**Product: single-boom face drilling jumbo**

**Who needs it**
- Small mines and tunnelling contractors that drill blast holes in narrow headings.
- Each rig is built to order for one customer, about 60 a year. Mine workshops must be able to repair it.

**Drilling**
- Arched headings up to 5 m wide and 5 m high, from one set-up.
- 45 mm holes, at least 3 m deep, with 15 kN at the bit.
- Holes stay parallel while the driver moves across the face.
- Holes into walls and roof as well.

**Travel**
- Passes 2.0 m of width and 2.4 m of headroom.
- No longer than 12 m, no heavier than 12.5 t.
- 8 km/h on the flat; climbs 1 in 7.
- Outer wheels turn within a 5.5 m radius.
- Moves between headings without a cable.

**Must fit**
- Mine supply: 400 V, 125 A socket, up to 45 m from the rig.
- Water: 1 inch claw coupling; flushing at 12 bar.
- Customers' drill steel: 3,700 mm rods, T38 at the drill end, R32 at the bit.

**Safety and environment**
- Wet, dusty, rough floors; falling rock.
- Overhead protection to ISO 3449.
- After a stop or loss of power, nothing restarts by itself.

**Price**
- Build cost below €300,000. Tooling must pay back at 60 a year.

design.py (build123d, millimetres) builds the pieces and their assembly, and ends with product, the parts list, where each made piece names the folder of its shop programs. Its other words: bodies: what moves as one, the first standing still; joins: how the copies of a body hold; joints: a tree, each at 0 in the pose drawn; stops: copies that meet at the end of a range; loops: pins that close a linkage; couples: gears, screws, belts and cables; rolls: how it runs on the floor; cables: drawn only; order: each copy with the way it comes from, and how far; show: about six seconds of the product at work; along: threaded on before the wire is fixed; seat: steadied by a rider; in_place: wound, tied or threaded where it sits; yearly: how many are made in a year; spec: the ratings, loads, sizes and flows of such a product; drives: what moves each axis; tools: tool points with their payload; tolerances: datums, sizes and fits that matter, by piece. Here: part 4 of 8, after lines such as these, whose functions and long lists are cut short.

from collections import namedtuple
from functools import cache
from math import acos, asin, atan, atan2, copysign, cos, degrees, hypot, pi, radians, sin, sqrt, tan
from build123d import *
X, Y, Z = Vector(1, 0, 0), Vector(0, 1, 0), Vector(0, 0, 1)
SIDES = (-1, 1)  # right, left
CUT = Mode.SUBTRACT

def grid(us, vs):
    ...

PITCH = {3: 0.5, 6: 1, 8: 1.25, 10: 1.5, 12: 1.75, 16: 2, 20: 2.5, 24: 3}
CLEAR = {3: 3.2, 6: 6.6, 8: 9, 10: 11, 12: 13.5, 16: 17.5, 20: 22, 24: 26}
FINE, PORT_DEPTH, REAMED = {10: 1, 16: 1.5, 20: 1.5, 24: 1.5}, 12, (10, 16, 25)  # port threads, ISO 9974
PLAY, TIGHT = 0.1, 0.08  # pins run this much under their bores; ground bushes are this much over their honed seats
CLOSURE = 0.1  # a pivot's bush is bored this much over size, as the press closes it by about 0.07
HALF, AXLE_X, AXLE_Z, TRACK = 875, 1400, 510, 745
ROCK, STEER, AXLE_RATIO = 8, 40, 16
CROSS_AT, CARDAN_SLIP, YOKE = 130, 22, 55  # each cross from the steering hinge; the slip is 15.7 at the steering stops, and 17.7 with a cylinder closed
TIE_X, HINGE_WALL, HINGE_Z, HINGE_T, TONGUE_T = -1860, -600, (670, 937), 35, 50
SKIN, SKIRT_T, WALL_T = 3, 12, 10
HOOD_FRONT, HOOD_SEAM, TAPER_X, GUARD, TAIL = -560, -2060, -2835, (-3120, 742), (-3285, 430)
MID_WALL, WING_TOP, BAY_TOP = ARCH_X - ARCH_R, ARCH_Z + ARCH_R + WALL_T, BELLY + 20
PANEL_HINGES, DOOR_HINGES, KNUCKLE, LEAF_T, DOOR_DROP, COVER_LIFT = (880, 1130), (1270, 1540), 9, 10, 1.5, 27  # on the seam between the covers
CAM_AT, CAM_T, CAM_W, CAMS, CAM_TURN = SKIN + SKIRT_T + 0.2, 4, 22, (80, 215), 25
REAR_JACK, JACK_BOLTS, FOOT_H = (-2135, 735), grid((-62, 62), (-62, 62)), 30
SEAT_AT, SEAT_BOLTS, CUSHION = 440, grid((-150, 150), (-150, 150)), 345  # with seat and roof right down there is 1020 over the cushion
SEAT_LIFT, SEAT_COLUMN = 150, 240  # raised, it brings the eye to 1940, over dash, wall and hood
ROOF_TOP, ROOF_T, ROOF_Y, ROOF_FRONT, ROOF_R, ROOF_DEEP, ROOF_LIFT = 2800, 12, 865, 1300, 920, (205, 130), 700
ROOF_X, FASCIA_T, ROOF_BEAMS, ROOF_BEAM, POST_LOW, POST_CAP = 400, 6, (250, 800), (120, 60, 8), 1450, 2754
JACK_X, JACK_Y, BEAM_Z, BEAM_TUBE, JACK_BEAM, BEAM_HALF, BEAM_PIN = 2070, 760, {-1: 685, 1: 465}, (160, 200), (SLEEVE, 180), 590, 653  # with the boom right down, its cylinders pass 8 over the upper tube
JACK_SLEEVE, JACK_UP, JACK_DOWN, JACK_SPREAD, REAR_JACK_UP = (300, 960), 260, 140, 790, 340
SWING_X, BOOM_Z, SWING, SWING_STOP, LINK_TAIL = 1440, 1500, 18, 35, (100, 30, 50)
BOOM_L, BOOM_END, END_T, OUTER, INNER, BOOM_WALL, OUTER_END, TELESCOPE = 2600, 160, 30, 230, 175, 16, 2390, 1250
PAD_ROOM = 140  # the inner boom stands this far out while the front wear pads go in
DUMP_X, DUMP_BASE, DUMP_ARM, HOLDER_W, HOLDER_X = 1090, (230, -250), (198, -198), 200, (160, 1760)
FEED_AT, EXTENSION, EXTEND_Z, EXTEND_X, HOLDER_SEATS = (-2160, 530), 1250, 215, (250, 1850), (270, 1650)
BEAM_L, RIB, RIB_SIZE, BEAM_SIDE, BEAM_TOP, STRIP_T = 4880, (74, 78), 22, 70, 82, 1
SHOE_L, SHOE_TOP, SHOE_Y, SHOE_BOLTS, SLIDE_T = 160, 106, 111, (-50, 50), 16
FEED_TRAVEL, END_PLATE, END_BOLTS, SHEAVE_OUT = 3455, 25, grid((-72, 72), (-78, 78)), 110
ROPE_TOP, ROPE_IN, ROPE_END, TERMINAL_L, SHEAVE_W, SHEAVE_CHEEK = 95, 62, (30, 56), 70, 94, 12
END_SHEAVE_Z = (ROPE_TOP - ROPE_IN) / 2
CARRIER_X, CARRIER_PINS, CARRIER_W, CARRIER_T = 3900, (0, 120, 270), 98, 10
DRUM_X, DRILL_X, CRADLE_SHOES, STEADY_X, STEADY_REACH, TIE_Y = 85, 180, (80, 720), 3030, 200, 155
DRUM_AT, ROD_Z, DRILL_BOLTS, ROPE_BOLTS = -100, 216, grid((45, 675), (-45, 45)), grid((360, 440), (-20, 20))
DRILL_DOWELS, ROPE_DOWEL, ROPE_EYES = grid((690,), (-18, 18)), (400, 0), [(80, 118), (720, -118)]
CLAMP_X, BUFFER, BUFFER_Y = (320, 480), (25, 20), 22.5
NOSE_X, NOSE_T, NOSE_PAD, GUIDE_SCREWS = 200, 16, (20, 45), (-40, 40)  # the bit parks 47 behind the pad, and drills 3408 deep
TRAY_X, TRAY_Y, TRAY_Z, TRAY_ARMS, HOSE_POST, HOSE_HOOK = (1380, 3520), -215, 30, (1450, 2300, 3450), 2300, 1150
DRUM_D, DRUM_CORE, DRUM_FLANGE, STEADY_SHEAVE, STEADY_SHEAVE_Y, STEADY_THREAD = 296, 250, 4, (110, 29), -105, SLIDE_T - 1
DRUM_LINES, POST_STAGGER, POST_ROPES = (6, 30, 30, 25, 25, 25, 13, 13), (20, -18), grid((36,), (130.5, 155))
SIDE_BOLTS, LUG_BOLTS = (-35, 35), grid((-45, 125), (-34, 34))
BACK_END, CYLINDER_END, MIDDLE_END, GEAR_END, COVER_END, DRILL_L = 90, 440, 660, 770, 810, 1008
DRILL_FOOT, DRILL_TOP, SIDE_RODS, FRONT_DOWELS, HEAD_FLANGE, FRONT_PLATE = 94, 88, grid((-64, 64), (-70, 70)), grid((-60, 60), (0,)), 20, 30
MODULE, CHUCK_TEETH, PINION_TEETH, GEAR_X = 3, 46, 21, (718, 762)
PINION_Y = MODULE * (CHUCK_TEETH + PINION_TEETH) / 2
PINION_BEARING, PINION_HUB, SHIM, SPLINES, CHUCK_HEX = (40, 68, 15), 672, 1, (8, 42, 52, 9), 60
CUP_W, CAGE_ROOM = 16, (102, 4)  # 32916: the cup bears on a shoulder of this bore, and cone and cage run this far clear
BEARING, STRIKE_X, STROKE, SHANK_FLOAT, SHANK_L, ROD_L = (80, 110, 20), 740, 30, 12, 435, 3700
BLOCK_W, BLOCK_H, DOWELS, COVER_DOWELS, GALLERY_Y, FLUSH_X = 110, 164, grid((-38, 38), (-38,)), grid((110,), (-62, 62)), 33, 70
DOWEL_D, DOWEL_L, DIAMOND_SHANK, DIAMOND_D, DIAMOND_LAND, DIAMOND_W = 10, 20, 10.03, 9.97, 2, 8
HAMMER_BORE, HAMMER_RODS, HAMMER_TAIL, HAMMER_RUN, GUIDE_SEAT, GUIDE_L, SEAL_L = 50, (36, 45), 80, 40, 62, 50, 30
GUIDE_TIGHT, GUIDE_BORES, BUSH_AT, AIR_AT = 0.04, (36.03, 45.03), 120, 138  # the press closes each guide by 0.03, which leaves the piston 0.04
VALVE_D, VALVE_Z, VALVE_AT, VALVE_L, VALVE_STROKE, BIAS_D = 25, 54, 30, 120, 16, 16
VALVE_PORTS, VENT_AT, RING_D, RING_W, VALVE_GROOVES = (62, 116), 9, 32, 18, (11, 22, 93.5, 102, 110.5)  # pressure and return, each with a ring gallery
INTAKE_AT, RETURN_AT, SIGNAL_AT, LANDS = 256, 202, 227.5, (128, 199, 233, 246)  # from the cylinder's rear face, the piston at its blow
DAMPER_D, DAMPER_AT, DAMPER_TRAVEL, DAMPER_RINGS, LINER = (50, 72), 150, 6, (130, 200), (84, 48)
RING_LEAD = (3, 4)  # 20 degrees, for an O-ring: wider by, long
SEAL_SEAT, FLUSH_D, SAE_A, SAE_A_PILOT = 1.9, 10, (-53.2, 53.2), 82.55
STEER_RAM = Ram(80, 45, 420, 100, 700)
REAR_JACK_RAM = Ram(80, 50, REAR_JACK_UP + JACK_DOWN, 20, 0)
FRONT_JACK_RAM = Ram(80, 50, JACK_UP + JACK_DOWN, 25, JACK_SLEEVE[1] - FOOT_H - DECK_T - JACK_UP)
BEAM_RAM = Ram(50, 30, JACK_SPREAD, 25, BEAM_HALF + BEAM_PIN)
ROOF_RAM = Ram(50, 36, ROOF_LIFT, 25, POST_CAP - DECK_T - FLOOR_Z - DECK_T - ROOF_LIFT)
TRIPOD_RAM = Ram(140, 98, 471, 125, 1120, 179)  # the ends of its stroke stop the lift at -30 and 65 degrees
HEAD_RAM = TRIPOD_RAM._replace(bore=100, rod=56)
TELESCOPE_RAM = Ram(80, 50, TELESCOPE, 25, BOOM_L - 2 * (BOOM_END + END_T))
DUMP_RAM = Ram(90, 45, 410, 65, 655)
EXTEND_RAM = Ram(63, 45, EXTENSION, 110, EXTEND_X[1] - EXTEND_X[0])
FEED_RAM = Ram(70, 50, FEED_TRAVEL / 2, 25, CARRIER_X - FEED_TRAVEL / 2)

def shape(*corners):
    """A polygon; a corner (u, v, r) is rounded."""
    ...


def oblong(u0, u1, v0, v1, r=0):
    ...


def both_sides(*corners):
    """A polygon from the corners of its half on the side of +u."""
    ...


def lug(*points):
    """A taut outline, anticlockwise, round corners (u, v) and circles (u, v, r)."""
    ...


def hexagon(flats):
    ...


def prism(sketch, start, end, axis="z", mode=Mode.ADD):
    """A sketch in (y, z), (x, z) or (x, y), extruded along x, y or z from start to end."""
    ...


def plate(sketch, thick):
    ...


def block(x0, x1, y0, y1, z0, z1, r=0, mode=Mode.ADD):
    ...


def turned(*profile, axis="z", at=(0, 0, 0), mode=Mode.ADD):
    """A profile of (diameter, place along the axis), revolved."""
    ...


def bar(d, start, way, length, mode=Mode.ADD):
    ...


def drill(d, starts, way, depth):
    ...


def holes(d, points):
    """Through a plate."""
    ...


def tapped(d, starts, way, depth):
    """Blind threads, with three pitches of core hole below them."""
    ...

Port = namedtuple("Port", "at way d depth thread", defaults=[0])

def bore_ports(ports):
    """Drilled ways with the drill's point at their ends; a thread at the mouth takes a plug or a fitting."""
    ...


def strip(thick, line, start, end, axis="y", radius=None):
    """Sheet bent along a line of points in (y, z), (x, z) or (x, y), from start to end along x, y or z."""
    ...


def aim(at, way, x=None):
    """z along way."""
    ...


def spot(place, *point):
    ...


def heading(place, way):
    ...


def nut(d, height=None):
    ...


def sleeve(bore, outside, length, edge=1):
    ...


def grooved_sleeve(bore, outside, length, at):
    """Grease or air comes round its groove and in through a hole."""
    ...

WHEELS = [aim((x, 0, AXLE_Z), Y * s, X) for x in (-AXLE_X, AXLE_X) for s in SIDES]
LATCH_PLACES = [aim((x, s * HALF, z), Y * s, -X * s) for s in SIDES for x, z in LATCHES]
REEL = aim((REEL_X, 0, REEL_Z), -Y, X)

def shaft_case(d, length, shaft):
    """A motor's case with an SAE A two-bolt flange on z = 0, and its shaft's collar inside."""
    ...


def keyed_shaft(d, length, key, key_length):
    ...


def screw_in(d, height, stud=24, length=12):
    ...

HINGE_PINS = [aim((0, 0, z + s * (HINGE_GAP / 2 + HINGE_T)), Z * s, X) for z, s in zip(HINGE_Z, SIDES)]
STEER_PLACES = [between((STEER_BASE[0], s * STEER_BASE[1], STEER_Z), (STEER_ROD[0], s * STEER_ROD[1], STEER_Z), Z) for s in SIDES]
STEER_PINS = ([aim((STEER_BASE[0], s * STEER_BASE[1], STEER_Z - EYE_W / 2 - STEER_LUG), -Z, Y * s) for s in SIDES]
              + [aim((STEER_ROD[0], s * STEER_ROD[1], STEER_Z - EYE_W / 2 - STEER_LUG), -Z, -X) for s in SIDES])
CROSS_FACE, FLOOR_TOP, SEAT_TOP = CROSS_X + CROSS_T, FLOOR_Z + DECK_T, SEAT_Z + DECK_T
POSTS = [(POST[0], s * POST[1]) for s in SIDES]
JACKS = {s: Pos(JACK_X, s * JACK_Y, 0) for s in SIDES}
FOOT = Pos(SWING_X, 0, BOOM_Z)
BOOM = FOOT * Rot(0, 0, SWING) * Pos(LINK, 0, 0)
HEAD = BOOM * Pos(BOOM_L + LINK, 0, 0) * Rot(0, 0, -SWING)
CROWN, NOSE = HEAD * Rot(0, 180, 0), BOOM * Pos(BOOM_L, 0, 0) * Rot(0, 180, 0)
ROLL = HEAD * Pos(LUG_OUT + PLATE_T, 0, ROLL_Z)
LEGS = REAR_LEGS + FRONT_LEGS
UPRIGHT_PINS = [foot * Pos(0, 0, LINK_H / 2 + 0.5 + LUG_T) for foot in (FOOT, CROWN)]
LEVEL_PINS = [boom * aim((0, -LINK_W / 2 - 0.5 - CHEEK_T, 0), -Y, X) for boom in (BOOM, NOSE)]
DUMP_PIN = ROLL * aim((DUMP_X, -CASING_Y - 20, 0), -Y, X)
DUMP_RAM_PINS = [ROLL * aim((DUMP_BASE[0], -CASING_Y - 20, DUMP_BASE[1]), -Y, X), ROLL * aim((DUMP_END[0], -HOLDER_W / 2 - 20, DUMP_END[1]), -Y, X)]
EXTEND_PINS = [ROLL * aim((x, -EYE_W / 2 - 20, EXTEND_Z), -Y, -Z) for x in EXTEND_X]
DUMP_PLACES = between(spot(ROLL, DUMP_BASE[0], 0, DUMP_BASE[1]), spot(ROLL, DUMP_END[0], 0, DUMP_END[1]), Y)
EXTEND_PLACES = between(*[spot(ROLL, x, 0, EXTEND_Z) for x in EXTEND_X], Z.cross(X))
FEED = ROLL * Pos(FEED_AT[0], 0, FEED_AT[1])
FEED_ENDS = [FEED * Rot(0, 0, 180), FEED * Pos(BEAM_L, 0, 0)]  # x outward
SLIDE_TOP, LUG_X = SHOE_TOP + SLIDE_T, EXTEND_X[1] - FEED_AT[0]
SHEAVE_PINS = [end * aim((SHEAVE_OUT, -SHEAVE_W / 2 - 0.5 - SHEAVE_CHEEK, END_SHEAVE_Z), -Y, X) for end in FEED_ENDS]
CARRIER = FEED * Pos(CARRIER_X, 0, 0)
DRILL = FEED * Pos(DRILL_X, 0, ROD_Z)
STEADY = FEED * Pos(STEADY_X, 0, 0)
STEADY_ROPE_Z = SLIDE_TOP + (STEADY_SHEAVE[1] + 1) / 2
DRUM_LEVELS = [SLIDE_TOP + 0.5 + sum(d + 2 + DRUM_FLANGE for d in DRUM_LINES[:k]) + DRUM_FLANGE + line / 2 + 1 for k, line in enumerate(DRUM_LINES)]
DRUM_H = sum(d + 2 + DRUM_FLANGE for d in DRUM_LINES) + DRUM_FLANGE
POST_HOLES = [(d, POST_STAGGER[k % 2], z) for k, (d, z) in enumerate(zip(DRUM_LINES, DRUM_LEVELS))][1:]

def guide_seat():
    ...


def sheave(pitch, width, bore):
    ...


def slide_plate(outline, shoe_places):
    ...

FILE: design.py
@cache
def make_rope_tensioner():
    with BuildPart() as p:  # turned by its hexagon from outside the beam, it takes up 35 of slack; a nut locks it
        add(screw_in(18, TERMINAL_L, 12, 85))
        prism(hexagon(8), -97, -85)
    return p.part


@cache
def make_steady_tensioner():
    return screw_in(12, 45, 8, 50)


@cache
def make_eye_bolt():
    with BuildPart() as p:
        add(screw_in(20, 6, 8, 13))
        with Locations(Pos(0, 0, 18) * Rot(90, 0, 0)):
            Torus(14, 4)
    return p.part


@cache
def make_feed_buffer():
    with BuildPart() as p:  # the cylinder's own ends take the feed force
        turned((0, -7), (6, -7), (6, 0), (BUFFER[0], 0), (BUFFER[0], BUFFER[1], 2), (0, BUFFER[1]))
    return p.part


def half_speed_plate(rear, front):
    slide_plate(shape((rear, -60, 20), (-SHOE_L / 2, -132, 10), (SHOE_L / 2, -132, 10), (front, -60, 5), (front, 60, 5), (SHOE_L / 2, TIE_Y + 18, 10),
                      (-SHOE_L / 2, TIE_Y + 18, 10), (rear, 60, 20)), (0,))
    holes(10, grid(SHOE_BOLTS, (TIE_Y,)))


@cache
def make_drum_slide():
    with BuildPart() as p:
        half_speed_plate(DRUM_AT - 45, SHOE_L / 2 + 8)
        holes(16, [(DRUM_AT, 0)])
    return p.part


@cache
def make_steady_slide():
    with BuildPart() as p:
        half_speed_plate(-SHOE_L / 2 - 20, STEADY_REACH + 25)
        holes(16, [(0, STEADY_SHEAVE_Y)])
    return p.part


@cache
def make_steady():
    with BuildPart() as p:
        plate(both_sides((58, SLIDE_TOP), (58, ROD_Z + 62, 25)), NOSE_T)
        guide_seat()
    return p.part


@cache
def make_tie_bar():
    with BuildPart() as p:
        block(DRUM_X - 70, STEADY_X + 70, -15, 15, -6, 6)
        holes(CLEAR[10], [(x + u, 0) for x in (DRUM_X, STEADY_X) for u in SHOE_BOLTS])
    return p.part


@cache
def make_hose_drum():
    middles = [z - SLIDE_TOP - 0.5 for z in DRUM_LEVELS]
    grooves = [(size, z + s * (d / 2 + 1)) for d, z in zip(DRUM_LINES, middles) for size, s in ((DRUM_D, -1), (DRUM_CORE, -1), (DRUM_CORE, 1), (DRUM_D, 1))]
    with BuildPart() as p:
        turned((20.5, 0), (DRUM_D, 0), *grooves, (DRUM_D, DRUM_H), (20.5, DRUM_H))
    return p.part


@cache
def make_drum_pin():
    return shoulder_screw(DRUM_H + 1)


@cache
def make_steady_sheave():
    return sheave(*STEADY_SHEAVE, 20.3)


@cache
def make_steady_pin():
    return shoulder_screw(STEADY_SHEAVE[1] + 1, STEADY_THREAD)  # its tip stays clear of the shoe below

def shoulder_screw(length, threaded=SLIDE_T):
    with BuildPart() as p:
        turned((0, -threaded), (16, -threaded), (16, 0), (20, 0), (20, length), (30, length), (30, length + 14), (0, length + 14))
        prism(hexagon(10), length + 5, length + 14, mode=CUT)
    return p.part


def beam_bracket(line):
    """A bent flat on the beam's right wall."""
    with BuildPart() as p:
        strip(6, [(-BEAM_SIDE - 3, -22), (-BEAM_SIDE - 3, TRAY_Z - 3), *line], -55, 55, "x")
        drill(CLEAR[10], [(u, -BEAM_SIDE, 0) for u in SIDE_BOLTS], -Y, 6)
    return p.part


@cache
def make_tray_arm():
    return beam_bracket([(TRAY_Y - 60, TRAY_Z - 3)])


@cache
def make_hose_hook():
    return beam_bracket([(TRAY_Y - 70, TRAY_Z - 3), (TRAY_Y - 70, -160), (TRAY_Y + 50, -160)])


@cache
def make_hose_tray():
    with BuildPart() as p:
        strip(SKIN, [(TRAY_Y - 60, TRAY_Z + 70), (TRAY_Y - 60, TRAY_Z + SKIN / 2), (TRAY_Y + 60, TRAY_Z + SKIN / 2), (TRAY_Y + 60, TRAY_Z + 50)], *TRAY_X, "x")
    return p.part


@cache
def make_hose_post():
    with BuildPart() as p:  # the bulkhead for the drill's hoses
        plate(both_sides((52, TRAY_Z + SKIN), (52, DRUM_LEVELS[-1] + 20, 15)), 8)
        for d, y, z in [*POST_HOLES, (30, 0, TRAY_Z + 32)]:
            holes(d + 2, [(y, z)])
        holes(CLEAR[8], POST_ROPES)
    return p.part


# ---------------------------------------------------------------- rock drill, drawn on the rod's axis from its back face
# Oil at 230 bar always stands on the piston's front shoulder (3.7 cm2) and draws it back. After 14 mm the shoulder uncovers the signal port, the
# valve shifts back and puts oil on the rear shoulder (9.5 cm2), which drives the blow. 10 mm before the blow the piston's groove vents the signal
# port, and the bias pin returns the valve. That gives a stroke of 30, and 300 J at 62 Hz from 110 l/min.
# The feed force and the recoil pass from the shank through the chuck bush to the damper piston: 21 cm2 at 80 bar, 17 kN.

CYLINDER_L, MIDDLE_L, GUIDED = CYLINDER_END - BACK_END, MIDDLE_END - CYLINDER_END, SEAL_L + GUIDE_L
SIDE, TOP, GALLERIES = BLOCK_W / 2, BLOCK_H / 2, [(s * GALLERY_Y, VALVE_Z) for s in SIDES]  # pressure on the right, return on the left
DRAINS = SEAL_L + 4, CYLINDER_L - SEAL_L - 4
STOP_RING, FRONT_BUSH, SIDE_ROD_L = (38.5, 69.9), (38.1 + CLOSURE, 50 + TIGHT), COVER_END + HEAD_FLANGE + FRONT_PLATE + 50
ACCUMULATOR_PORTS = [Port((-SIDE, 0, INTAKE_AT), X, 18.5, SIDE - 10, 24), Port((SIDE, 0, RETURN_AT), -X, 9, SIDE - 10, 24)]
PLUGGED = [
    *[Port((s * SIDE, VALVE_Z, z), -X * s, 18.5, SIDE - 10, 20) for s, z in zip(SIDES, VALVE_PORTS)],  # the valve's pressure and return
    Port((0, TOP, GUIDED + 9.5), -Y, 18.5, TOP - 10, 20),  # from the valve to the rear shoulder
    Port((-35, TOP, INTAKE_AT), -Y, 14.5, TOP, 16), Port((35, TOP, RETURN_AT), -Y, 14.5, TOP, 16),  # from the galleries to the accumulators
    Port((0, VALVE_Z, CYLINDER_L), -Z, 14.5, 202, 16), Port((0, TOP, SIGNAL_AT), -Y, 9, TOP - 10, 10),  # the signal
    Port((SIDE, VALVE_Z, VENT_AT), -X, 9, SIDE - 8, 10),  # the vent behind the valve, beyond the end of its stroke
    Port((*GALLERIES[1], CYLINDER_L), -Z, 14.5, 150, 16), *[Port((26, TOP, z), -Y, 9, TOP, 10) for z in DRAINS]]  # what leaks past the guides


def dowel_holes(spots, z, way):
    return [Port((x, y, z), way, DOWEL_D, DOWEL_L / 2 + 1) for x, y in spots]


def cylinder_ports():
    return [Port((0, VALVE_Z, 0), Z, VALVE_D, VALVE_AT + VALVE_L), *[Port((*at, 0), Z, 19.5, end + 12) for at, end in zip(GALLERIES, (INTAKE_AT, RETURN_AT))],
            *ACCUMULATOR_PORTS, *PLUGGED, *dowel_holes(DOWELS, 0, Z), *dowel_holes(DOWELS, CYLINDER_L, -Z)]


def back_ports():
    return [*[Port((*at, 0), Z, 18.5, BACK_END + 6, 24) for at in GALLERIES], *dowel_holes(DOWELS, BACK_END, -Z)]


def middle_ports():
    """The damper's accumulator, and its supply."""
    return [Port((-SIDE, 0, DAMPER_AT + 5), X, 22.5, 22, 24), Port((0, SIDE, DAMPER_AT + 5), -Y, 9, 25, 10), *dowel_holes(DOWELS, 0, Z), *dowel_holes(DOWELS, MIDDLE_L, -Z)]


def gear_ports():
    """Oiled air comes in over the gears, and leaves by the weep hole behind the rear cup seal."""
    return [Port((0, DRILL_TOP, STRIKE_X - MIDDLE_END), -Y, 9, 20, 10), *dowel_holes(DOWELS, 0, Z), *dowel_holes(COVER_DOWELS, GEAR_END - MIDDLE_END, -Z),
            *[Port((y, -DRILL_FOOT, x - MIDDLE_END), Y, 16, 17) for x, y in DRILL_DOWELS]]


def cover_ports():
    return dowel_holes(COVER_DOWELS, 0, Z) + dowel_holes(FRONT_DOWELS, COVER_END - GEAR_END, -Z)


def head_ports():
    """Oiled air for the front bush, which leaves along the shank, and the weep hole."""
    return [Port((0, 49, AIR_AT), -Y, 9, 26, 10), Port((0, -72, HEAD_FLANGE / 2), Y, 5, 39), *dowel_holes(FRONT_DOWELS, 0, Z)]


def water_ports():
    return [Port((35, 0, FLUSH_X - 20), -X, 14.5, 25, 16)]


def cylinder_bores():
    return [(GUIDE_SEAT, 0, GUIDED), (HAMMER_BORE, GUIDED, CYLINDER_L - GUIDED), (GUIDE_SEAT, CYLINDER_L - GUIDED, CYLINDER_L)]


def middle_bores():
    """A cone leads the damper's rear O-ring into the first bore."""
    wider, long = RING_LEAD
    return [(DAMPER_D[0], 0, DAMPER_AT - long), (DAMPER_D[0] + wider, DAMPER_AT, DAMPER_AT), (DAMPER_D[1] + 2, DAMPER_AT, MIDDLE_L - LINER[1]), (LINER[0], MIDDLE_L - LINER[1], MIDDLE_L)]


def bored_block(height, bores, ports):
    """x across the drill, y up, z along it; each end of the bore has a lead-in."""
    (first, *_), (last, _, length) = bores[0], bores[-1]
    steps = [(d, min(max(z, 0.5), length - 0.5)) for d, *ends in bores for z in sorted(set(ends))]
    with BuildPart() as p:
        block(-SIDE, SIDE, -height / 2, height / 2, 0, length)
        turned((0, 0), (first + 1, 0), *steps, (last + 1, length), (0, length), mode=CUT)
        bore_ports(ports)
    return p.part


def gear(teeth):
    """Involute teeth, 20 degrees, 0.2 of backlash; a tooth points along the first axis."""
    pitch = MODULE * teeth / 2
    base, root, tip = pitch * cos(radians(20)), pitch - 1.25 * MODULE, pitch + MODULE
    involute = lambda r: sqrt(max(r * r / base**2 - 1, 0)) - acos(min(base / r, 1))
    half = lambda r: (pi * MODULE / 4 - 0.05) / pitch + involute(pitch) - involute(r)
    polar = lambda r, a: (r * cos(a), r * sin(a))
    low = max(base, root)
    with BuildSketch() as sketch:
        with BuildLine():
            for k in range(teeth):
                a = 2 * pi * k / teeth
                for s in SIDES:
                    ThreePointArc(*[polar(r, a + s * half(r)) for r in (low, (low + tip) / 2, tip)])
                    if low > root:
                        Line(polar(root, a + s * half(low)), polar(low, a + s * half(low)))
                ThreePointArc(*[polar(tip, a + s * half(tip)) for s in (-1, 0, 1)])
                ThreePointArc(polar(root, a + half(low)), polar(root, a + pi / teeth), polar(root, a + 2 * pi / teeth - half(low)))
        make_face()
    return sketch.sketch


def splines(play=0):
    """The corners of the shank adapter's straight-sided splines."""
    count, root, crest, width = SPLINES
    half, corners = (width + play) / 2, []
    for k in range(count):
        for d, s in ((root, -1), (crest, -1), (crest, 1), (root, 1)):
            reach = sqrt((d + 2 * play) ** 2 / 4 - half**2)
            corners.append(tuple(spot(Rot(0, 0, 360 * k / count), reach, s * half, 0))[:2])
    return corners


def drill_block(length, left):
    """A housing block on its foot: x across the drill, y up, z along it."""
    prism(shape((-85, -DRILL_FOOT, 8), (left, -DRILL_FOOT, 8 if left < 100 else 50), (left, DRILL_TOP, 20 if left < 100 else 50), (-85, DRILL_TOP, 20)), 0, length)
    holes(CLEAR[16], SIDE_RODS)


def foot_threads(station):
    tapped(12, [(y, -DRILL_FOOT, x - station) for x, y in DRILL_BOLTS if 0 < x - station < 110], Y, 20)


@cache
def make_diamond_pin():
    with BuildPart() as p:  # its round half is pressed in with the lands square to the line to the round dowel
        turned((0, 0), (DIAMOND_SHANK - 1, 0), (DIAMOND_SHANK, 1), (DIAMOND_SHANK, DOWEL_L / 2), (DIAMOND_D, DOWEL_L / 2), (DIAMOND_D, DOWEL_L - 2), (DIAMOND_D - 1, DOWEL_L), (0, DOWEL_L))
        land = sqrt(DIAMOND_D**2 - DIAMOND_LAND**2) / 2
        for s in SIDES:
            relief = [(DIAMOND_W / 2, 0), (DIAMOND_LAND / 2, -land), (DOWEL_D, -DOWEL_D), (DOWEL_D, DOWEL_D), (DIAMOND_LAND / 2, land)]
            prism(shape(*[(s * u, s * v) for u, v in relief]), DOWEL_L / 2, DOWEL_L, mode=CUT)
    return p.part


@cache
def make_back_head():
    with BuildPart() as p:
        drill_block(BACK_END, 85)
        drill(42, [(0, 0, BACK_END)], -Z, BACK_END - HAMMER_TAIL + HAMMER_RUN)
        drill(31, [(*at, BACK_END) for at in GALLERIES], -Z, SEAL_SEAT)
        drill(32, [(0, VALVE_Z, BACK_END)], -Z, SEAL_SEAT)  # its O-ring shares this seat with the bias pin's collar
        bore_ports(back_ports())
        foot_threads(0)
    return p.part


@cache
def make_drill_cylinder():
    with BuildPart() as p:  # the ring galleries put the same pressure all round the valve, whose bore is hardened and honed
        add(bored_block(BLOCK_H, cylinder_bores(), cylinder_ports()))
        drill(RING_D, [(0, VALVE_Z, z - RING_W / 2) for z in VALVE_PORTS], Z, RING_W)
    return p.part


@cache
def make_middle_housing():
    return bored_block(BLOCK_W, middle_bores(), middle_ports())


@cache
def make_gear_housing():
    length, floor = GEAR_END - MIDDLE_END, GEAR_X[0] - 8 - MIDDLE_END
    with BuildPart() as p:
        drill_block(length, 155)
        prism(lug((0, 0, 75), (PINION_Y, 0, 38)), floor, length, mode=CUT)
        drill(BEARING[1], [(0, 0, floor)], -Z, BEARING[2])
        drill(CAGE_ROOM[0], [(0, 0, floor)], -Z, BEARING[2] + CAGE_ROOM[1])
        holes(62, [(0, 0)])
        drill(PINION_BEARING[1], [(PINION_Y, 0, floor)], -Z, PINION_BEARING[2])
        holes(56, [(PINION_Y, 0)])
        drill(SAE_A_PILOT + PLAY, [(PINION_Y, 0, 0)], Z, 7)
        tapped(12, [(PINION_Y, v, 0) for v in SAE_A], Z, 20)
        bore_ports(gear_ports())
        foot_threads(MIDDLE_END)
    return p.part


@cache
def make_gear_cover():
    length = COVER_END - GEAR_END
    with BuildPart() as p:
        drill_block(length, 155)
        drill(BEARING[1], [(0, 0, 0)], Z, BEARING[2] + SHIM + 0.05)  # the shim is chosen to leave the chuck 0.05 of end play
        drill(CAGE_ROOM[0], [(0, 0, 0)], Z, BEARING[2] + CAGE_ROOM[1])
        drill(PINION_BEARING[1], [(PINION_Y, 0, 0)], Z, PINION_BEARING[2] + 0.2)
        drill(56, [(PINION_Y, 0, 0)], Z, PINION_BEARING[2] + 2)
        holes(56, [(0, 0)])
        bore_ports(cover_ports())
    return p.part


@cache
def make_front_head():
    length = DRILL_L - COVER_END
    with BuildPart() as p:
        turned((71, 0), (142, 0), (144, 1), (144, HEAD_FLANGE), (98, HEAD_FLANGE), (98, AIR_AT + 12), (74, length), (50, length), (50, BUSH_AT), (70, BUSH_AT), (70, 0.5))
        drill(22, [(49, 0, FLUSH_X)], -X, 30)  # for the water elbow
        bore_ports(head_ports())
    return p.part


@cache
def make_front_plate():
    with BuildPart() as p:  # the side rods clamp the front head through it, so that their whole length takes an idle blow
        plate(oblong(-85, 85, -DRILL_TOP, DRILL_TOP, 20), FRONT_PLATE)
        holes(101, [(0, 0)])
        holes(CLEAR[16], SIDE_RODS)
    return p.part


@cache
def make_impact_piston():
    (tail, front), land, (a, b, c, e) = (d - 0.04 for d in HAMMER_RODS), HAMMER_BORE - 0.06, (BACK_END + z for z in LANDS)
    with BuildPart() as p:
        turned((0, HAMMER_TAIL), (tail - 2, HAMMER_TAIL), (tail, HAMMER_TAIL + 1), (tail, a), (land, a), (land, b), (44, b), (44, c), (land, c), (land, e), (front, e), (front, 490), (38, 500),
               (38, STRIKE_X - 1), (36, STRIKE_X), (0, STRIKE_X))
    return p.part


def piston_guide(bore):
    """Oil that leaks along it gathers in the step at its outer end, and drains."""
    seat, step = GUIDE_SEAT + GUIDE_TIGHT, round(bore) + 3
    with BuildPart() as p:
        turned((step, 0), (56, 0), (56, 8), (seat, 8), (seat, GUIDE_L - 1), (seat - 2, GUIDE_L), (bore, GUIDE_L), (bore, 8), (step, 8))
        drill(4, [(28, 0, 4)], -X, 15)
    return p.part


def seal_housing(rod):
    seat = GUIDE_SEAT + TIGHT
    with BuildPart() as p:
        turned((rod + 0.4, 0), (seat - 2, 0), (seat, 1), (seat, SEAL_L - 1), (seat - 2, SEAL_L), (rod + 8, SEAL_L), (rod + 8, SEAL_L - 16), (rod + 0.4, SEAL_L - 16))
    return p.part


@cache
def make_rear_guide():
    return piston_guide(GUIDE_BORES[0])


@cache
def make_front_guide():
    return piston_guide(GUIDE_BORES[1])


@cache
def make_rear_seal_housing():
    return seal_housing(HAMMER_RODS[0])


@cache
def make_front_seal_housing():
    return seal_housing(HAMMER_RODS[1])


def lip_seal(shaft, length):
    """Two lips, drawn free: they press on the shaft."""
    with BuildPart() as p:
        turned((shaft + 0.4, 0), (shaft + 8, 0), (shaft + 8, length), *[(shaft + 0.4 - 2 * (k % 2), length * k / 4) for k in (4, 3, 2, 1)])
    return p.part


@cache
def make_rear_seal():
    return lip_seal(HAMMER_RODS[0], 16)


@cache
def make_front_seal():
    return lip_seal(HAMMER_RODS[1], 16)


@cache
def make_valve_plunger():
    d = VALVE_D - 0.04
    with BuildPart() as p:  # the wide groove joins the rear shoulder to return or pressure; the narrow one feeds the bias pin
        turned((0, 0), (d - 1, 0), (d, 0.5), (d, 33), (21, 33), (21, 41), (d, 41), (d, 49), (14, 49), (14, 85), (d, 85), (d, VALVE_L - 0.5), (d - 1, VALVE_L), (0, VALVE_L))
        for z in VALVE_GROOVES:  # balancing grooves
            turned((VALVE_D - 1, z - 0.5), (VALVE_D, z - 0.5), (VALVE_D, z + 0.5), (VALVE_D - 1, z + 0.5), mode=CUT)
        bore_ports(plunger_ports())
    return p.part


def plunger_ports():
    return [Port((0, 0, 0), Z, BIAS_D, 30), Port((0, 0, 0), Z, 5, 41), Port((10.5, 0, 37), -X, 5, 12)]


@cache
def make_bias_pin():
    collar, head, d, stop = VALVE_D + 0.9, VALVE_D - 4, BIAS_D - 0.04, VALVE_AT - VALVE_STROKE
    with BuildPart() as p:  # oil holds it against the back head; its head is the valve's rear stop
        turned((0, -SEAL_SEAT), (collar, -SEAL_SEAT), (collar, -0.1), (head, -0.1), (head, stop), (d, stop), (d, VALVE_AT + 12), (d - 2, VALVE_AT + 13), (0, VALVE_AT + 13))
    return p.part


@cache
def make_damper_liner():
    bore, seat, length, (wider, long) = DAMPER_D[1], LINER[0] + TIGHT, LINER[1], RING_LEAD
    with BuildPart() as p:  # its front cone leads the damper's front O-ring in
        turned((bore + 2, 0), (seat - 4, 0), (seat, 2), (seat, length - 2), (seat - 4, length), (bore + wider, length), (bore, length - long), (bore, 1))
    return p.part


@cache
def make_damper_piston():
    (tail, head), step = (d - PLAY for d in DAMPER_D), DAMPER_AT + DAMPER_TRAVEL
    groove = lambda d, z: [(d, z - 2.1), (d - 4.7, z - 2.1), (d - 4.7, z + 2.1), (d, z + 2.1)]
    with BuildPart() as p:
        turned((39, 100), (tail - 2, 100), (tail, 102), *groove(tail, DAMPER_RINGS[0]), (tail, step), (head, step), *groove(head, DAMPER_RINGS[1]), (head, MIDDLE_L),
               (CHUCK_HEX, MIDDLE_L), (CHUCK_HEX, MIDDLE_L + 29), (CHUCK_HEX - 2, MIDDLE_L + 30), (39, MIDDLE_L + 30))
    return p.part


def plug(thread):
    with BuildPart() as p:
        bar(thread, (0, 0, 0), -Z, PORT_DEPTH - 1)
        prism(hexagon(thread / 2), -5, 0, mode=CUT)
    return p.part


@cache
def make_small_plug():
    return plug(10)


@cache
def make_medium_plug():
    return plug(16)


@cache
def make_large_plug():
    return plug(20)


def elbow(thread, d, height):
    with BuildPart() as p:
        add(screw_in(d, height, thread, PORT_DEPTH - 1))
        drill(0.65 * thread, [(0, 0, 1 - PORT_DEPTH)], Z, PORT_DEPTH + height - 0.4 * d)
        drill(0.6 * thread, [(0, 0, height - 0.45 * d)], X, d)
    return p.part


@cache
def make_oil_elbow():
    return elbow(24, 32, 30)


@cache
def make_small_elbow():
    return elbow(10, 16, 16)


@cache
def make_water_elbow():
    return elbow(16, 21, 38)


@cache
def make_chuck():
    rear, front, d = GEAR_X[0] - 8, GEAR_END, BEARING[0] + 0.02
    with BuildPart() as p:
        turned((0, rear - 19), (78, rear - 19), (d, rear - 18), (d, rear), (90, rear), (90, front), (d, front), (d, front + 18), (78, front + 19), (0, front + 19))
        prism(gear(CHUCK_TEETH), *GEAR_X)
        prism(hexagon(CHUCK_HEX - 0.05), rear - 20, front + 20, mode=CUT)
    return p.part


@cache
def make_driver():
    with BuildPart() as p:
        prism(hexagon(CHUCK_HEX), 0, 49)
        prism(shape(*splines(0.2)), 0, 49, mode=CUT)
    return p.part


@cache
def make_chuck_bush():
    return sleeve(39, CHUCK_HEX - 0.15, 49.8)


@cache
def make_pinion():
    rear, front, d = GEAR_X[0] - 8, GEAR_END, PINION_BEARING[0] + 0.02
    end = front + PINION_BEARING[2]
    with BuildPart() as p:  # it runs in two bearings of its own, and the motor's keyed shaft only turns it
        turned((0, PINION_HUB), (38, PINION_HUB), (d, PINION_HUB + 1), (d, rear), (48, rear), (48, front), (d, front), (d, end - 1), (38, end), (0, end))
        prism(gear(PINION_TEETH), *GEAR_X)
        drill(25.04, [(0, 0, PINION_HUB)], Z, end - PINION_HUB)
        block(0, 15.8, -4.05, 4.05, PINION_HUB, end, mode=CUT)
    return p.part


@cache
def make_pinion_bearing():
    _, outside, width = PINION_BEARING
    with BuildPart() as p:
        turned((56, 0), (outside, 0), (outside, width), (56, width), (56, width - 2.95), (60.1, width - 2.95), (60.1, 2.95), (56, 2.95))
    return p.part


@cache
def make_pinion_bearing_ring():
    bore, _, width = PINION_BEARING
    with BuildPart() as p:  # with its rollers
        turned((bore, 0), (50, 0), (50, 3), (60, 3), (60, width - 3), (50, width - 3), (50, width), (bore, width))
    return p.part


@cache
def make_bearing_shim():
    with BuildPart() as p:
        turned((CAGE_ROOM[0], 0), (BEARING[1] - 0.1, 0), (BEARING[1] - 0.1, SHIM), (CAGE_ROOM[0], SHIM))
    return p.part


@cache
def make_chuck_bearing_cup():
    with BuildPart() as p:
        turned((96, 0), (BEARING[1], 0), (BEARING[1], CUP_W), (104, CUP_W))
    return p.part


@cache
def make_chuck_bearing_cone():
    with BuildPart() as p:
        turned((BEARING[0], 0), (95.9, 0), (103.9, CUP_W), (103.9, BEARING[2]), (BEARING[0], BEARING[2]))
    return p.part


@cache
def make_rotation_motor():
    return shaft_case(80, 160, 25)


@cache
def make_rotation_motor_shaft():
    return keyed_shaft(25, 55, 8, 36)


@cache
def make_stop_ring():
    return grooved_sleeve(*STOP_RING, HEAD_FLANGE, HEAD_FLANGE / 2)


@cache
def make_flushing_head():
    with BuildPart() as p:
        turned((46, 0), (68, 0), (69.9, 1), (69.9, 99), (68, 100), (46, 100), (46, 88), (40, 88), (40, 12), (46, 12))
        bore_ports(water_ports())
    return p.part


@cache
def make_cup_seal():
    return lip_seal(38, 12)


@cache
def make_front_bush():
    return grooved_sleeve(*FRONT_BUSH, DRILL_L - COVER_END - BUSH_AT, AIR_AT - BUSH_AT)


@cache
def make_accumulator():
    with BuildPart() as p:
        turned((0, 2), (16, 2), (16, 1 - PORT_DEPTH), (24, 1 - PORT_DEPTH), (24, 0), (40, 0), (40, 6), (96, 12, 8), (96, 52, 18), (24, 58), (24, 68), (0, 68))
    return p.part


@cache
def make_side_rod():
    with BuildPart() as p:
        turned((0, 0), (16, 0), (16, 45), (13, 55), (13, SIDE_ROD_L - 105), (16, SIDE_ROD_L - 95), (16, SIDE_ROD_L), (0, SIDE_ROD_L))
    return p.part


@cache
def make_side_nut():
    return nut(16, 16.4)


@cache
def make_shank():
    inlet = COVER_END + FLUSH_X - STRIKE_X - SHANK_FLOAT / 2
    with BuildPart() as p:
        bar(38, (0, 0, 0), Z, SHANK_L)
        prism(shape(*splines()), 0, COVER_END - STRIKE_X - SHANK_FLOAT)
        drill(FLUSH_D, [(0, 0, inlet - 8)], Z, SHANK_L)
        drill(FLUSH_D, [(-19, 0, inlet)], X, 38)
    return p.part


@cache
def make_coupling():
    return sleeve(38, 55, 190, 2)


@cache
def make_drill_rod():
    with BuildPart() as p:
        bar(38, (0, 0, 0), Z, 120)
        prism(hexagon(35), 120, ROD_L - 90)
        bar(32, (0, 0, ROD_L - 90), Z, 90)
        drill(FLUSH_D, [(0, 0, 0)], Z, ROD_L)
    return p.part


@cache
def make_bit():
    with BuildPart() as p:
        turned((32, 0), (41, 0), (41, 75), (45, 98), (36, 106), (FLUSH_D, 106), (FLUSH_D, 70), (32, 70))
        with Locations((0, 0, 104)), PolarLocations(13, 6):
            Sphere(4.5)
    return p.part


def on_drill(x, y=0, z=0, way=1):
    """Along the rod, with a piece's x across the drill."""
    return DRILL * aim((x, y, z), X * way, Y)


ROD_X = STRIKE_X + SHANK_L
CHUCK_SEATS = [(GEAR_X[0] - 8 - BEARING[2], 1), (GEAR_END + BEARING[2], -1)]
PINION_SEATS = [on_drill(x, PINION_Y) for x in (GEAR_X[0] - 8 - PINION_BEARING[2], GEAR_END)]
MOTOR_PLACE = on_drill(MIDDLE_END, PINION_Y, way=-1)


def in_ports(station, ports, thread):
    return [on_drill(station) * aim(port.at, -port.way) for port in ports if port.thread == thread]


# ---------------------------------------------------------------- words for the product

S355, S235, DC01, SS304, SS316 = "structural steel S355", "mild steel S235", "steel DC01", "stainless steel 304", "stainless steel 316"
S690 = "structural steel S690"  # welded with preheat
CRMO, CASE, BRONZE, PA6 = "alloy steel 42CrMo4", "case-hardening steel 16MnCr5", "phosphor bronze", "PA6"
AL6061, AL6063, RUBBER, FR4 = "aluminium 6061-T6", "aluminium 6063-T6", "rubber NR", "FR4"
NBR, EPDM = "rubber NBR", "rubber EPDM"
YELLOW, DARK, GREY, BLACK = "#dcb61e paint", "#3c3f43 paint", "#54585d paint", "#1d1d20 paint"

WHEEL = "wheel 9.00 R20 on rim 7.0-20"
AXLE = "drive axle with planetary reducer 16:1, differential and spring-applied wet disc brakes"
DROP_BOX = "variable bent-axis hydraulic motor 80 to 40 cm3 420 bar on drop gearbox 2.5:1"
CARDAN = "cardan shaft with two crosses and a slip joint, flanges DIN 120"
PILLOW = "pillow block ball bearing UCP212"
REEL_MOTOR = "orbital hydraulic motor 250 cm3, SAE A, keyed shaft 32"
SLIP_RING = "slip ring unit, five ways 125 A 1000 V, hollow keyed shaft 42, with geared end-of-cable limit switch 24 V"
SEAT = "suspension seat with belt, on a locking gas-spring column of 150 stroke"
ROTATION_MOTOR = "orbital hydraulic motor 100 cm3 210 bar, SAE A, keyed shaft 25"
ROLL_UNIT = "helical rotary actuator 360 degrees 10.2 kNm with counterbalance valve"
TAPER_BEARING = "taper roller bearing 32916"
ROLLER_BEARING = "cylindrical roller bearing NJ 1008"
LATCH = "recessed cam latch with M16 barrel, 8 mm square spindle and friction spring"
LAMP = "work lamp 24 V 70 W"
OIL_BAR, HAMMER_BAR, HOLDING_BAR, RETURN_BAR = 210, 230, 350, 120
BOOM_BAR = 175  # boom lift and swing, with their reliefs fully open: it keeps the cross-piped rod sides to 343


def cylinder_name(ram, kind):
    return f"hydraulic cylinder {ram.bore}/{ram.rod} x {ram.stroke:.0f}, {kind}, with load-holding valve"


STEER_UNIT, DUMP_UNIT, EXTEND_UNIT = (cylinder_name(ram, "bushed eyes") for ram in (STEER_RAM, DUMP_RAM, EXTEND_RAM))
FRONT_JACK_UNIT, ROOF_UNIT, TELESCOPE_UNIT = (cylinder_name(ram, "threaded ends") for ram in (FRONT_JACK_RAM, ROOF_RAM, TELESCOPE_RAM))
BEAM_UNIT = cylinder_name(BEAM_RAM, "stud and eye")
FEED_UNIT = f"{cylinder_name(FEED_RAM, 'stud and eye')} and a {RETURN_BAR} bar relief on the piston side"
TRIPOD_UNIT, HEAD_UNIT = (f"{cylinder_name(ram, '350 bar, fork and spherical plain bearing')} set to {HOLDING_BAR} bar" for ram in (TRIPOD_RAM, HEAD_RAM))
REAR_JACK_UNIT = cylinder_name(REAR_JACK_RAM, "head flange")


def push(ram, bar=OIL_BAR):
    return round(pi / 4 * ram.bore**2 * bar / 10)


def pull(ram, bar=OIL_BAR):
    return round(pi / 4 * (ram.bore**2 - ram.rod**2) * bar / 10)


def made(folder, material, finish=None):
    return {"folder": folder, "material": material, "finish": finish or material}


def bought(name, grams, finish, **more):
    return {"bought": name, "grams": grams, "finish": finish, **more}


def thread(d, start, way, length, male=False, pitch=None):
    return {"male": male, "d": d, "pitch": pitch or PITCH[d], "from": xyz(start), "to": xyz(Vector(start) + way * length)}


def port_thread(d):
    return thread(d, (0, 0, 0), -Z, PORT_DEPTH - 1, True, FINE[d])


def xyz(point):
    return [round(v, 4) for v in Vector(point)]


def copies(text):
    """'Pin-1..3, Lug-2' names four copies."""
    names = []
    for item in text.split(", "):
        piece, _, numbers = item.rpartition("-")
        first, _, last = numbers.partition("..")
        names += [item] if item[0] == "@" else [f"{piece}-{k}" for k in range(int(first), int(last or first) + 1)]
    return names


def join(how, one, others):
    return [[one, other, how] for other in copies(others)]


def put(names, way=None, travel=None):
    return {"put": copies(names), **({"from": xyz(way), "travel": travel} if travel else {})}


def lead(names, *moves):
    return {"put": copies(names), "path": [xyz(move) for move in moves]}


def front_pad(name, move):
    """Into the outer tube's mouth, before the inner boom is pushed home."""
    inner = copies("Inner tube-1, Boom end-2, Boom cheek-3..4, Boom hood-1..2, Boom hood top-1, Saddle-2, Anchor lug-5..8, Wear pad-1..4, Bolt M8x25-13..20")
    return {**lead(name, BOOM_X * 157, move), "aside": dict.fromkeys(inner, xyz(BOOM_X * PAD_ROOM))}


def own(place, way=Z):
    return heading(place, way)


GREASED = dict(zip(
    copies("Steering pin-1..6, Hinge pin-1..2, Upright pin-1..2, Level pin-1..2, Link pin-1..4, Fork pin-1..4, Ball pin-1..4, Dump pin-1, Casing pin-1, Arm pin-1, Sheave pin-1..2"),
    [*STEER_PINS, *EXTEND_PINS, *HINGE_PINS, *UPRIGHT_PINS, *LEVEL_PINS, *[leg.link_pin for leg in LEGS], *[leg.fork_pin for leg in LEGS], *[leg.ball_pin for leg in LEGS],
     DUMP_PIN, *DUMP_RAM_PINS, *SHEAVE_PINS]))
NIPPLES = {pin: f"Grease nipple-{k}" for k, pin in enumerate(GREASED, 3)}  # the first two are in the axle hangers


def with_nipples(bodies):
    """Each pin's grease nipple moves with it."""
    return {body: names + [NIPPLES[name] for name in names if name in NIPPLES] for body, names in bodies.items()}


def hinge(name, on, moves, at, axis, ends=None, **more):
    return {"name": name, "type": "hinge", "on": on, "moves": moves, "at": xyz(at), "axis": xyz(axis), **({"range": list(ends)} if ends else {}), **more}


def slide(name, on, moves, at, axis, ends, **more):
    return {**hinge(name, on, moves, at, axis, [round(v, 2) for v in ends], **more), "type": "slide"}


def stroke(ram, places):
    """How far a cylinder can close and open from where it stands."""
    out = (places[1].position - places[0].position).length - ram.closed
    return -out, ram.stroke - out


def drive(joint, by, rated, speed, brake=True, relief=1.09):
    return {"joint": joint, "by": copies(by), "rated": round(rated), "peak": round(rated * relief), "speed": speed, "brake": brake}


HANDS = {-1: "right", 1: "left"}
LEG_NAMES = ["right boom", "left boom", "right head", "left head"]
JACK_NAMES = [f"{hand} {end} jack" for hand in HANDS.values() for end in ("rear", "front")]
WHEEL_NAMES = ["right rear wheel", "left rear wheel", "right front wheel", "left front wheel"]
BOOM_X, BOOM_Y = heading(BOOM, X), heading(BOOM, Y)

# the feed comes past the boom and the floor only when it is run out, and rolled aside for the lowest holes.
STRAIGHT = {"boom swing": -SWING, "head swing": SWING, "feed extension": EXTENSION}
ASIDE = {**STRAIGHT, "feed roll": 90}

JOINTS = [
    hinge("steering", "rear", "front", (0, 0, HINGE_Z[0]), Z, (-STEER, STEER)),
    *[joint for s, places in zip(SIDES, STEER_PLACES) for joint in (
        hinge(f"{HANDS[s]} steering eye", "rear", f"{HANDS[s]} steering barrel", places[0].position, Z, (-20, 20)),
        slide(f"{HANDS[s]} steering cylinder", f"{HANDS[s]} steering barrel", f"{HANDS[s]} steering rod", places[0].position, own(places[0]), stroke(STEER_RAM, places)))],
    hinge("axle rocking", "rear", "rear axle", (-AXLE_X, 0, AXLE_Z), X, (-ROCK, ROCK), holds_by="load", after=dict.fromkeys(JACK_NAMES, -JACK_DOWN)),  # on a level floor it rocks only with the rig on its jacks
    hinge("travel", "rear", "drive shaft", (HINGE_WALL - 100, 0, AXLE_Z), X),
    hinge("rear cross", "drive shaft", "rear cross", (-CROSS_AT, 0, AXLE_Z), Y, (-25, 25)),
    hinge("cardan sleeve", "rear cross", "cardan sleeve", (-CROSS_AT, 0, AXLE_Z), Z, (-25, 25)),
    slide("cardan slip", "cardan sleeve", "cardan slip", (0, 0, AXLE_Z), X, (-CARDAN_SLIP, 1)),
    hinge("front cross", "cardan slip", "front cross", (CROSS_AT, 0, AXLE_Z), Z, (-25, 25)),
    hinge("front shaft", "front", "front shaft", (AXLE_X - 200, 0, AXLE_Z), X),
    *[hinge(name, on, name, spot(place, 0, 0, 680), Y) for name, on, place in zip(WHEEL_NAMES, ["rear axle"] * 2 + ["front"] * 2, WHEELS)],
    *[slide(f"{HANDS[s]} rear jack", "rear", f"{HANDS[s]} rear jack", (REAR_JACK[0], s * REAR_JACK[1], BAY_TOP), Z, (-JACK_DOWN, REAR_JACK_UP)) for s in SIDES],
    *[slide(f"{HANDS[s]} jack beam", "front", f"{HANDS[s]} jack beam", (JACK_X, 0, BEAM_Z[s]), Y * s, (0, JACK_SPREAD)) for s in SIDES],
    *[slide(f"{HANDS[s]} front jack", f"{HANDS[s]} jack beam", f"{HANDS[s]} front jack", spot(JACKS[s], 0, 0, 500), Z, (-JACK_DOWN, JACK_UP)) for s in SIDES],
    hinge("reel", "rear", "reel", REEL.position, Y),
    *[joint for k, (s, hand) in zip((0, 2), HANDS.items()) for joint in (
        hinge(f"{hand} panel", "rear", f"{hand} panel", (HOOD_SEAM, s * HALF, PANEL_HINGES[0] + LEAF_T), -Z * s, (0, 172), after={f"{hand} panel latch": 90}),
        hinge(f"{hand} panel latch", f"{hand} panel", f"{hand} panel latch", LATCH_PLACES[k].position, -Y, holds_by=[f"Latch-{k + 1}", f"Latch handle-{k + 1}"]),
        hinge(f"{hand} door", "rear", f"{hand} door", (HOOD_SEAM, s * HALF, DOOR_HINGES[0] + LEAF_T), Z * s, (0, 180), after={f"{hand} door latch": CAM_TURN}),
        hinge(f"{hand} door latch", "rear", f"{hand} door latch", LATCH_PLACES[k + 1].position, -Y, (0, CAM_TURN), holds_by=[f"Latch-{k + 2}", f"Latch handle-{k + 2}"]))],
    slide("roof", "front", "roof", (*POSTS[0], POST_LOW), Z, (-ROOF_LIFT, 0)),

    slide("seat lift", "front", "seat", (SEAT_AT, 0, FLOOR_TOP + SEAT_COLUMN), Z, (-SEAT_LIFT, 0), holds_by=["Seat base-1", "Seat-1"]),
    hinge("boom swing", "front", "swing link", FOOT.position, Z, (-SWING_STOP - SWING, SWING_STOP - SWING)),
    hinge("boom lift", "swing link", "boom", BOOM.position, -BOOM_Y, (-30, 65), after={**ASIDE, "head tilt": 30}),
    slide("telescope", "boom", "inner boom", spot(BOOM, 1200, 0, 0), BOOM_X, (0, TELESCOPE)),
    hinge("head tilt", "inner boom", "tilt link", NOSE.position, -BOOM_Y, (-65, 30), after={**ASIDE, "boom lift": 40}),
    hinge("head swing", "tilt link", "head", HEAD.position, Z, (SWING - SWING_STOP, SWING + SWING_STOP)),
    *[joint for name, on, leg, ram in zip(LEG_NAMES, ["front"] * 2 + ["head"] * 2, LEGS, [TRIPOD_RAM] * 2 + [HEAD_RAM] * 2) for joint in (
        hinge(f"{name} link", on, f"{name} link", leg.link.position, Z, (-65, 65)),
        hinge(f"{name} fork", f"{name} link", f"{name} rod", leg.rod.position, heading(leg.link, -Y), (-35, 65)),
        slide(f"{name} cylinder", f"{name} rod", f"{name} barrel", leg.rod.position, -own(leg.rod), stroke(ram, (leg.barrel, leg.rod))))],
    hinge("feed roll", "head", "casing", spot(ROLL, 400, 0, 0), X, (-180, 180), after=STRAIGHT),
    hinge("feed dump", "casing", "holder", spot(ROLL, DUMP_X, 0, 0), Y, (0, 90)),
    hinge("dump eye", "casing", "dump barrel", DUMP_PLACES[0].position, Y, (-10, 10)),
    slide("dump cylinder", "dump barrel", "dump rod", DUMP_PLACES[0].position, own(DUMP_PLACES[0]), stroke(DUMP_RAM, DUMP_PLACES)),
    slide("feed extension", "holder", "feed", spot(ROLL, DUMP_X, 0, FEED_AT[1]), X, (0, EXTENSION)),
    hinge("extension eye", "holder", "extension barrel", EXTEND_PLACES[0].position, Y, (-5, 5)),
    slide("extension cylinder", "extension barrel", "extension rod", EXTEND_PLACES[0].position, X, (0, EXTENSION)),
    slide("drill feed", "feed", "drill", spot(FEED, DRILL_X + 400, 0, RIB[1]), X, (0, FEED_TRAVEL)),
    slide("feed cylinder", "feed", "carrier", CARRIER.position, X, (-FEED_RAM.stroke, 0)),
    slide("steady", "feed", "steady", spot(STEADY, 0, 0, RIB[1]), X, (0, FEED_TRAVEL / 2)),
    hinge("hose drum", "steady", "hose drum", spot(FEED, DRUM_X + DRUM_AT, 0, ROD_Z), Z),
    hinge("steady sheave", "steady", "steady sheave", spot(STEADY, 0, STEADY_SHEAVE_Y, STEADY_ROPE_Z), Z),
    *[hinge(name, "feed", name, spot(end, SHEAVE_OUT, 0, END_SHEAVE_Z), Y) for name, end in zip(("rear sheave", "front sheave"), FEED_ENDS)],
    *[hinge(name, "carrier", name, spot(CARRIER, x, 0, 0), Y) for name, x in zip(("rear carrier sheave", "front carrier sheave"), CARRIER_PINS[1:])],
    hinge("rod rotation", "drill", "chuck", spot(DRILL, STRIKE_X, 0, 0), X),
    slide("shank float", "chuck", "rod", spot(DRILL, STRIKE_X + 25, 0, 0), X, (0, SHANK_FLOAT), holds_by="load"),  # the rock holds it back
    slide("damper", "drill", "damper", spot(DRILL, MIDDLE_END - 25, 0, 0), X, (-DAMPER_TRAVEL, 0), holds_by="load"),  # oil holds it forward
    hinge("pinion", "drill", "pinion", MOTOR_PLACE.position, X),
    slide("percussion", "drill", "piston", spot(DRILL, 300, 0, 0), X, (-HAMMER_RUN, 0)),  # at work the oil turns it round 10 short of the back head
    slide("percussion valve", "drill", "valve", spot(DRILL, BACK_END + 50, 0, VALVE_Z), X, (-VALVE_STROKE, 0), holds_by="load"),
]

LOOPS = [
    *[{"between": [f"{HANDS[s]} steering rod", "front"], "at": xyz(places[1].position), "axis": xyz(Z)} for s, places in zip(SIDES, STEER_PLACES)],
    {"between": ["front cross", "front shaft"], "at": [CROSS_AT, 0, AXLE_Z], "axis": xyz(Y)},
    *[{"between": [f"{name} barrel", on], "type": "ball", "at": xyz(leg.ball.position)} for name, on, leg in zip(LEG_NAMES, ["boom"] * 2 + ["inner boom"] * 2, LEGS)],
    {"between": ["dump rod", "holder"], "at": xyz(DUMP_PLACES[1].position), "axis": xyz(Y)},
    {"between": ["extension rod", "feed"], "at": xyz(EXTEND_PLACES[1].position), "axis": xyz(Y)},
]

COUPLES = [
    *[{"follows": name, "drive": shaft, "ratio": 1 / AXLE_RATIO, "between": [f"Axle hub-{k + 1}", f"Axle pinion-{k // 2 + 1}"], "unit": True}
      for k, (name, shaft) in enumerate(zip(WHEEL_NAMES, ["travel"] * 2 + ["front shaft"] * 2))],
    {"follows": "pinion", "drive": "rod rotation", "ratio": -CHUCK_TEETH / PINION_TEETH, "between": ["Pinion-1", "Chuck-1"]},
    {"follows": "feed cylinder", "drive": "drill feed", "ratio": -0.5, "cable": True},
    {"follows": "steady", "drive": "drill feed", "ratio": 0.5, "cable": True},  # one rope round the hose drum draws it forward, and one round its own sheave back
]

# Each rating is the cylinder's area at 210 bar, or at the lower relief given, times its lever as drawn; port reliefs open 9% higher, but those of boom lift and swing are fully open at 175.
DRIVES = [
    drive("travel", "Drop box-1, Drop box shaft-1", 1100, 5000),
    drive("steering", "Steering barrel-1, Steering rod-1", (push(STEER_RAM, 140) + pull(STEER_RAM, 140)) * 0.3, 15),
    *[drive(f"{HANDS[s]} rear jack", f"Rear jack barrel-{k}, Rear jack rod-{k}", push(REAR_JACK_RAM), 80) for k, s in enumerate(SIDES, 1)],
    *[drive(f"{HANDS[s]} jack beam", f"Beam barrel-{k}, Beam rod-{k}", pull(BEAM_RAM), 150) for k, s in enumerate(SIDES, 1)],
    *[drive(f"{HANDS[s]} front jack", f"Front jack barrel-{k}, Front jack rod-{k}", push(FRONT_JACK_RAM), 80) for k, s in enumerate(SIDES, 1)],
    drive("reel", "Reel motor-1, Reel motor shaft-1", 450, 180, False),
    drive("roof", "Roof barrel-1, Roof rod-1", 2 * push(ROOF_RAM, 80), 60),
    drive("boom swing", "Tripod barrel-1, Tripod rod-1", (push(TRIPOD_RAM, BOOM_BAR) + pull(TRIPOD_RAM, BOOM_BAR)) * 0.12, 10, relief=1),
    drive("boom lift", "Tripod barrel-2, Tripod rod-2", 2 * push(TRIPOD_RAM, BOOM_BAR) * 0.32, 8, relief=1),
    drive("telescope", "Telescope barrel-1, Telescope rod-1", pull(TELESCOPE_RAM), 150),
    drive("head swing", "Head barrel-1, Head rod-1", (push(HEAD_RAM) + pull(HEAD_RAM)) * 0.12, 10),
    drive("head tilt", "Head barrel-2, Head rod-2", 2 * pull(HEAD_RAM) * 0.32, 8),
    drive("feed roll", "Roll housing-1, Roll shaft-1", 10200, 25, relief=1),
    drive("feed dump", "Dump barrel-1, Dump rod-1", pull(DUMP_RAM) * 0.19, 12),
    drive("feed extension", "Extension barrel-1, Extension rod-1", pull(EXTEND_RAM, 100), 150),
    drive("drill feed", "Feed barrel-1, Feed rod-1", 15000, 500),  # the rod side pulls at 170 bar, and the ropes halve its force; it pushes back with 46 kN at most
    drive("rod rotation", "Rotation motor-1, Rotation motor shaft-1", 640, 2040, False, 1),  # the most that it gives, to free a jammed rod
    drive("percussion", "Drill cylinder-1, Impact piston-1", 8600, 9400, False, 1),  # the return stroke, 230 bar on the front shoulder's 3.7 cm2; the blow has 13 kN
]

FREE = "hangs free"


def run(d, *route, finish="black rubber"):
    """A cable along corners. A name gives the body of those that follow, and a number their radius; FREE corners only shape a loop."""
    corners, radii, radius = [], [], 3.2 * d
    for item in route:
        if isinstance(item, str):
            body = item
        elif isinstance(item, int):
            radius = item
        else:
            corners.append((body, Vector(item)))
            radii.append(radius)
    legs = [b - a for (_, a), (_, b) in zip(corners, corners[1:])]
    through = [(*corners[0], legs[0])]
    for k, (into, out) in enumerate(zip(legs, legs[1:]), 1):
        body, corner = corners[k]
        back = min(radii[k] * tan(radians(into.get_angle(out) / 2)), into.length * (0.49 if k > 1 else 0.98), out.length * (0.49 if k < len(legs) - 1 else 0.98))
        through += [(body, corner - into.normalized() * back, into), (body, corner + out.normalized() * back, out)]
    through.append((*corners[-1], legs[-1]))
    return {"d": d, "finish": finish, "through": [[body, xyz(at), xyz(way.normalized())] for body, at, way in through if body != FREE]}


def on(place, *points):
    return [spot(place, *point) for point in points]
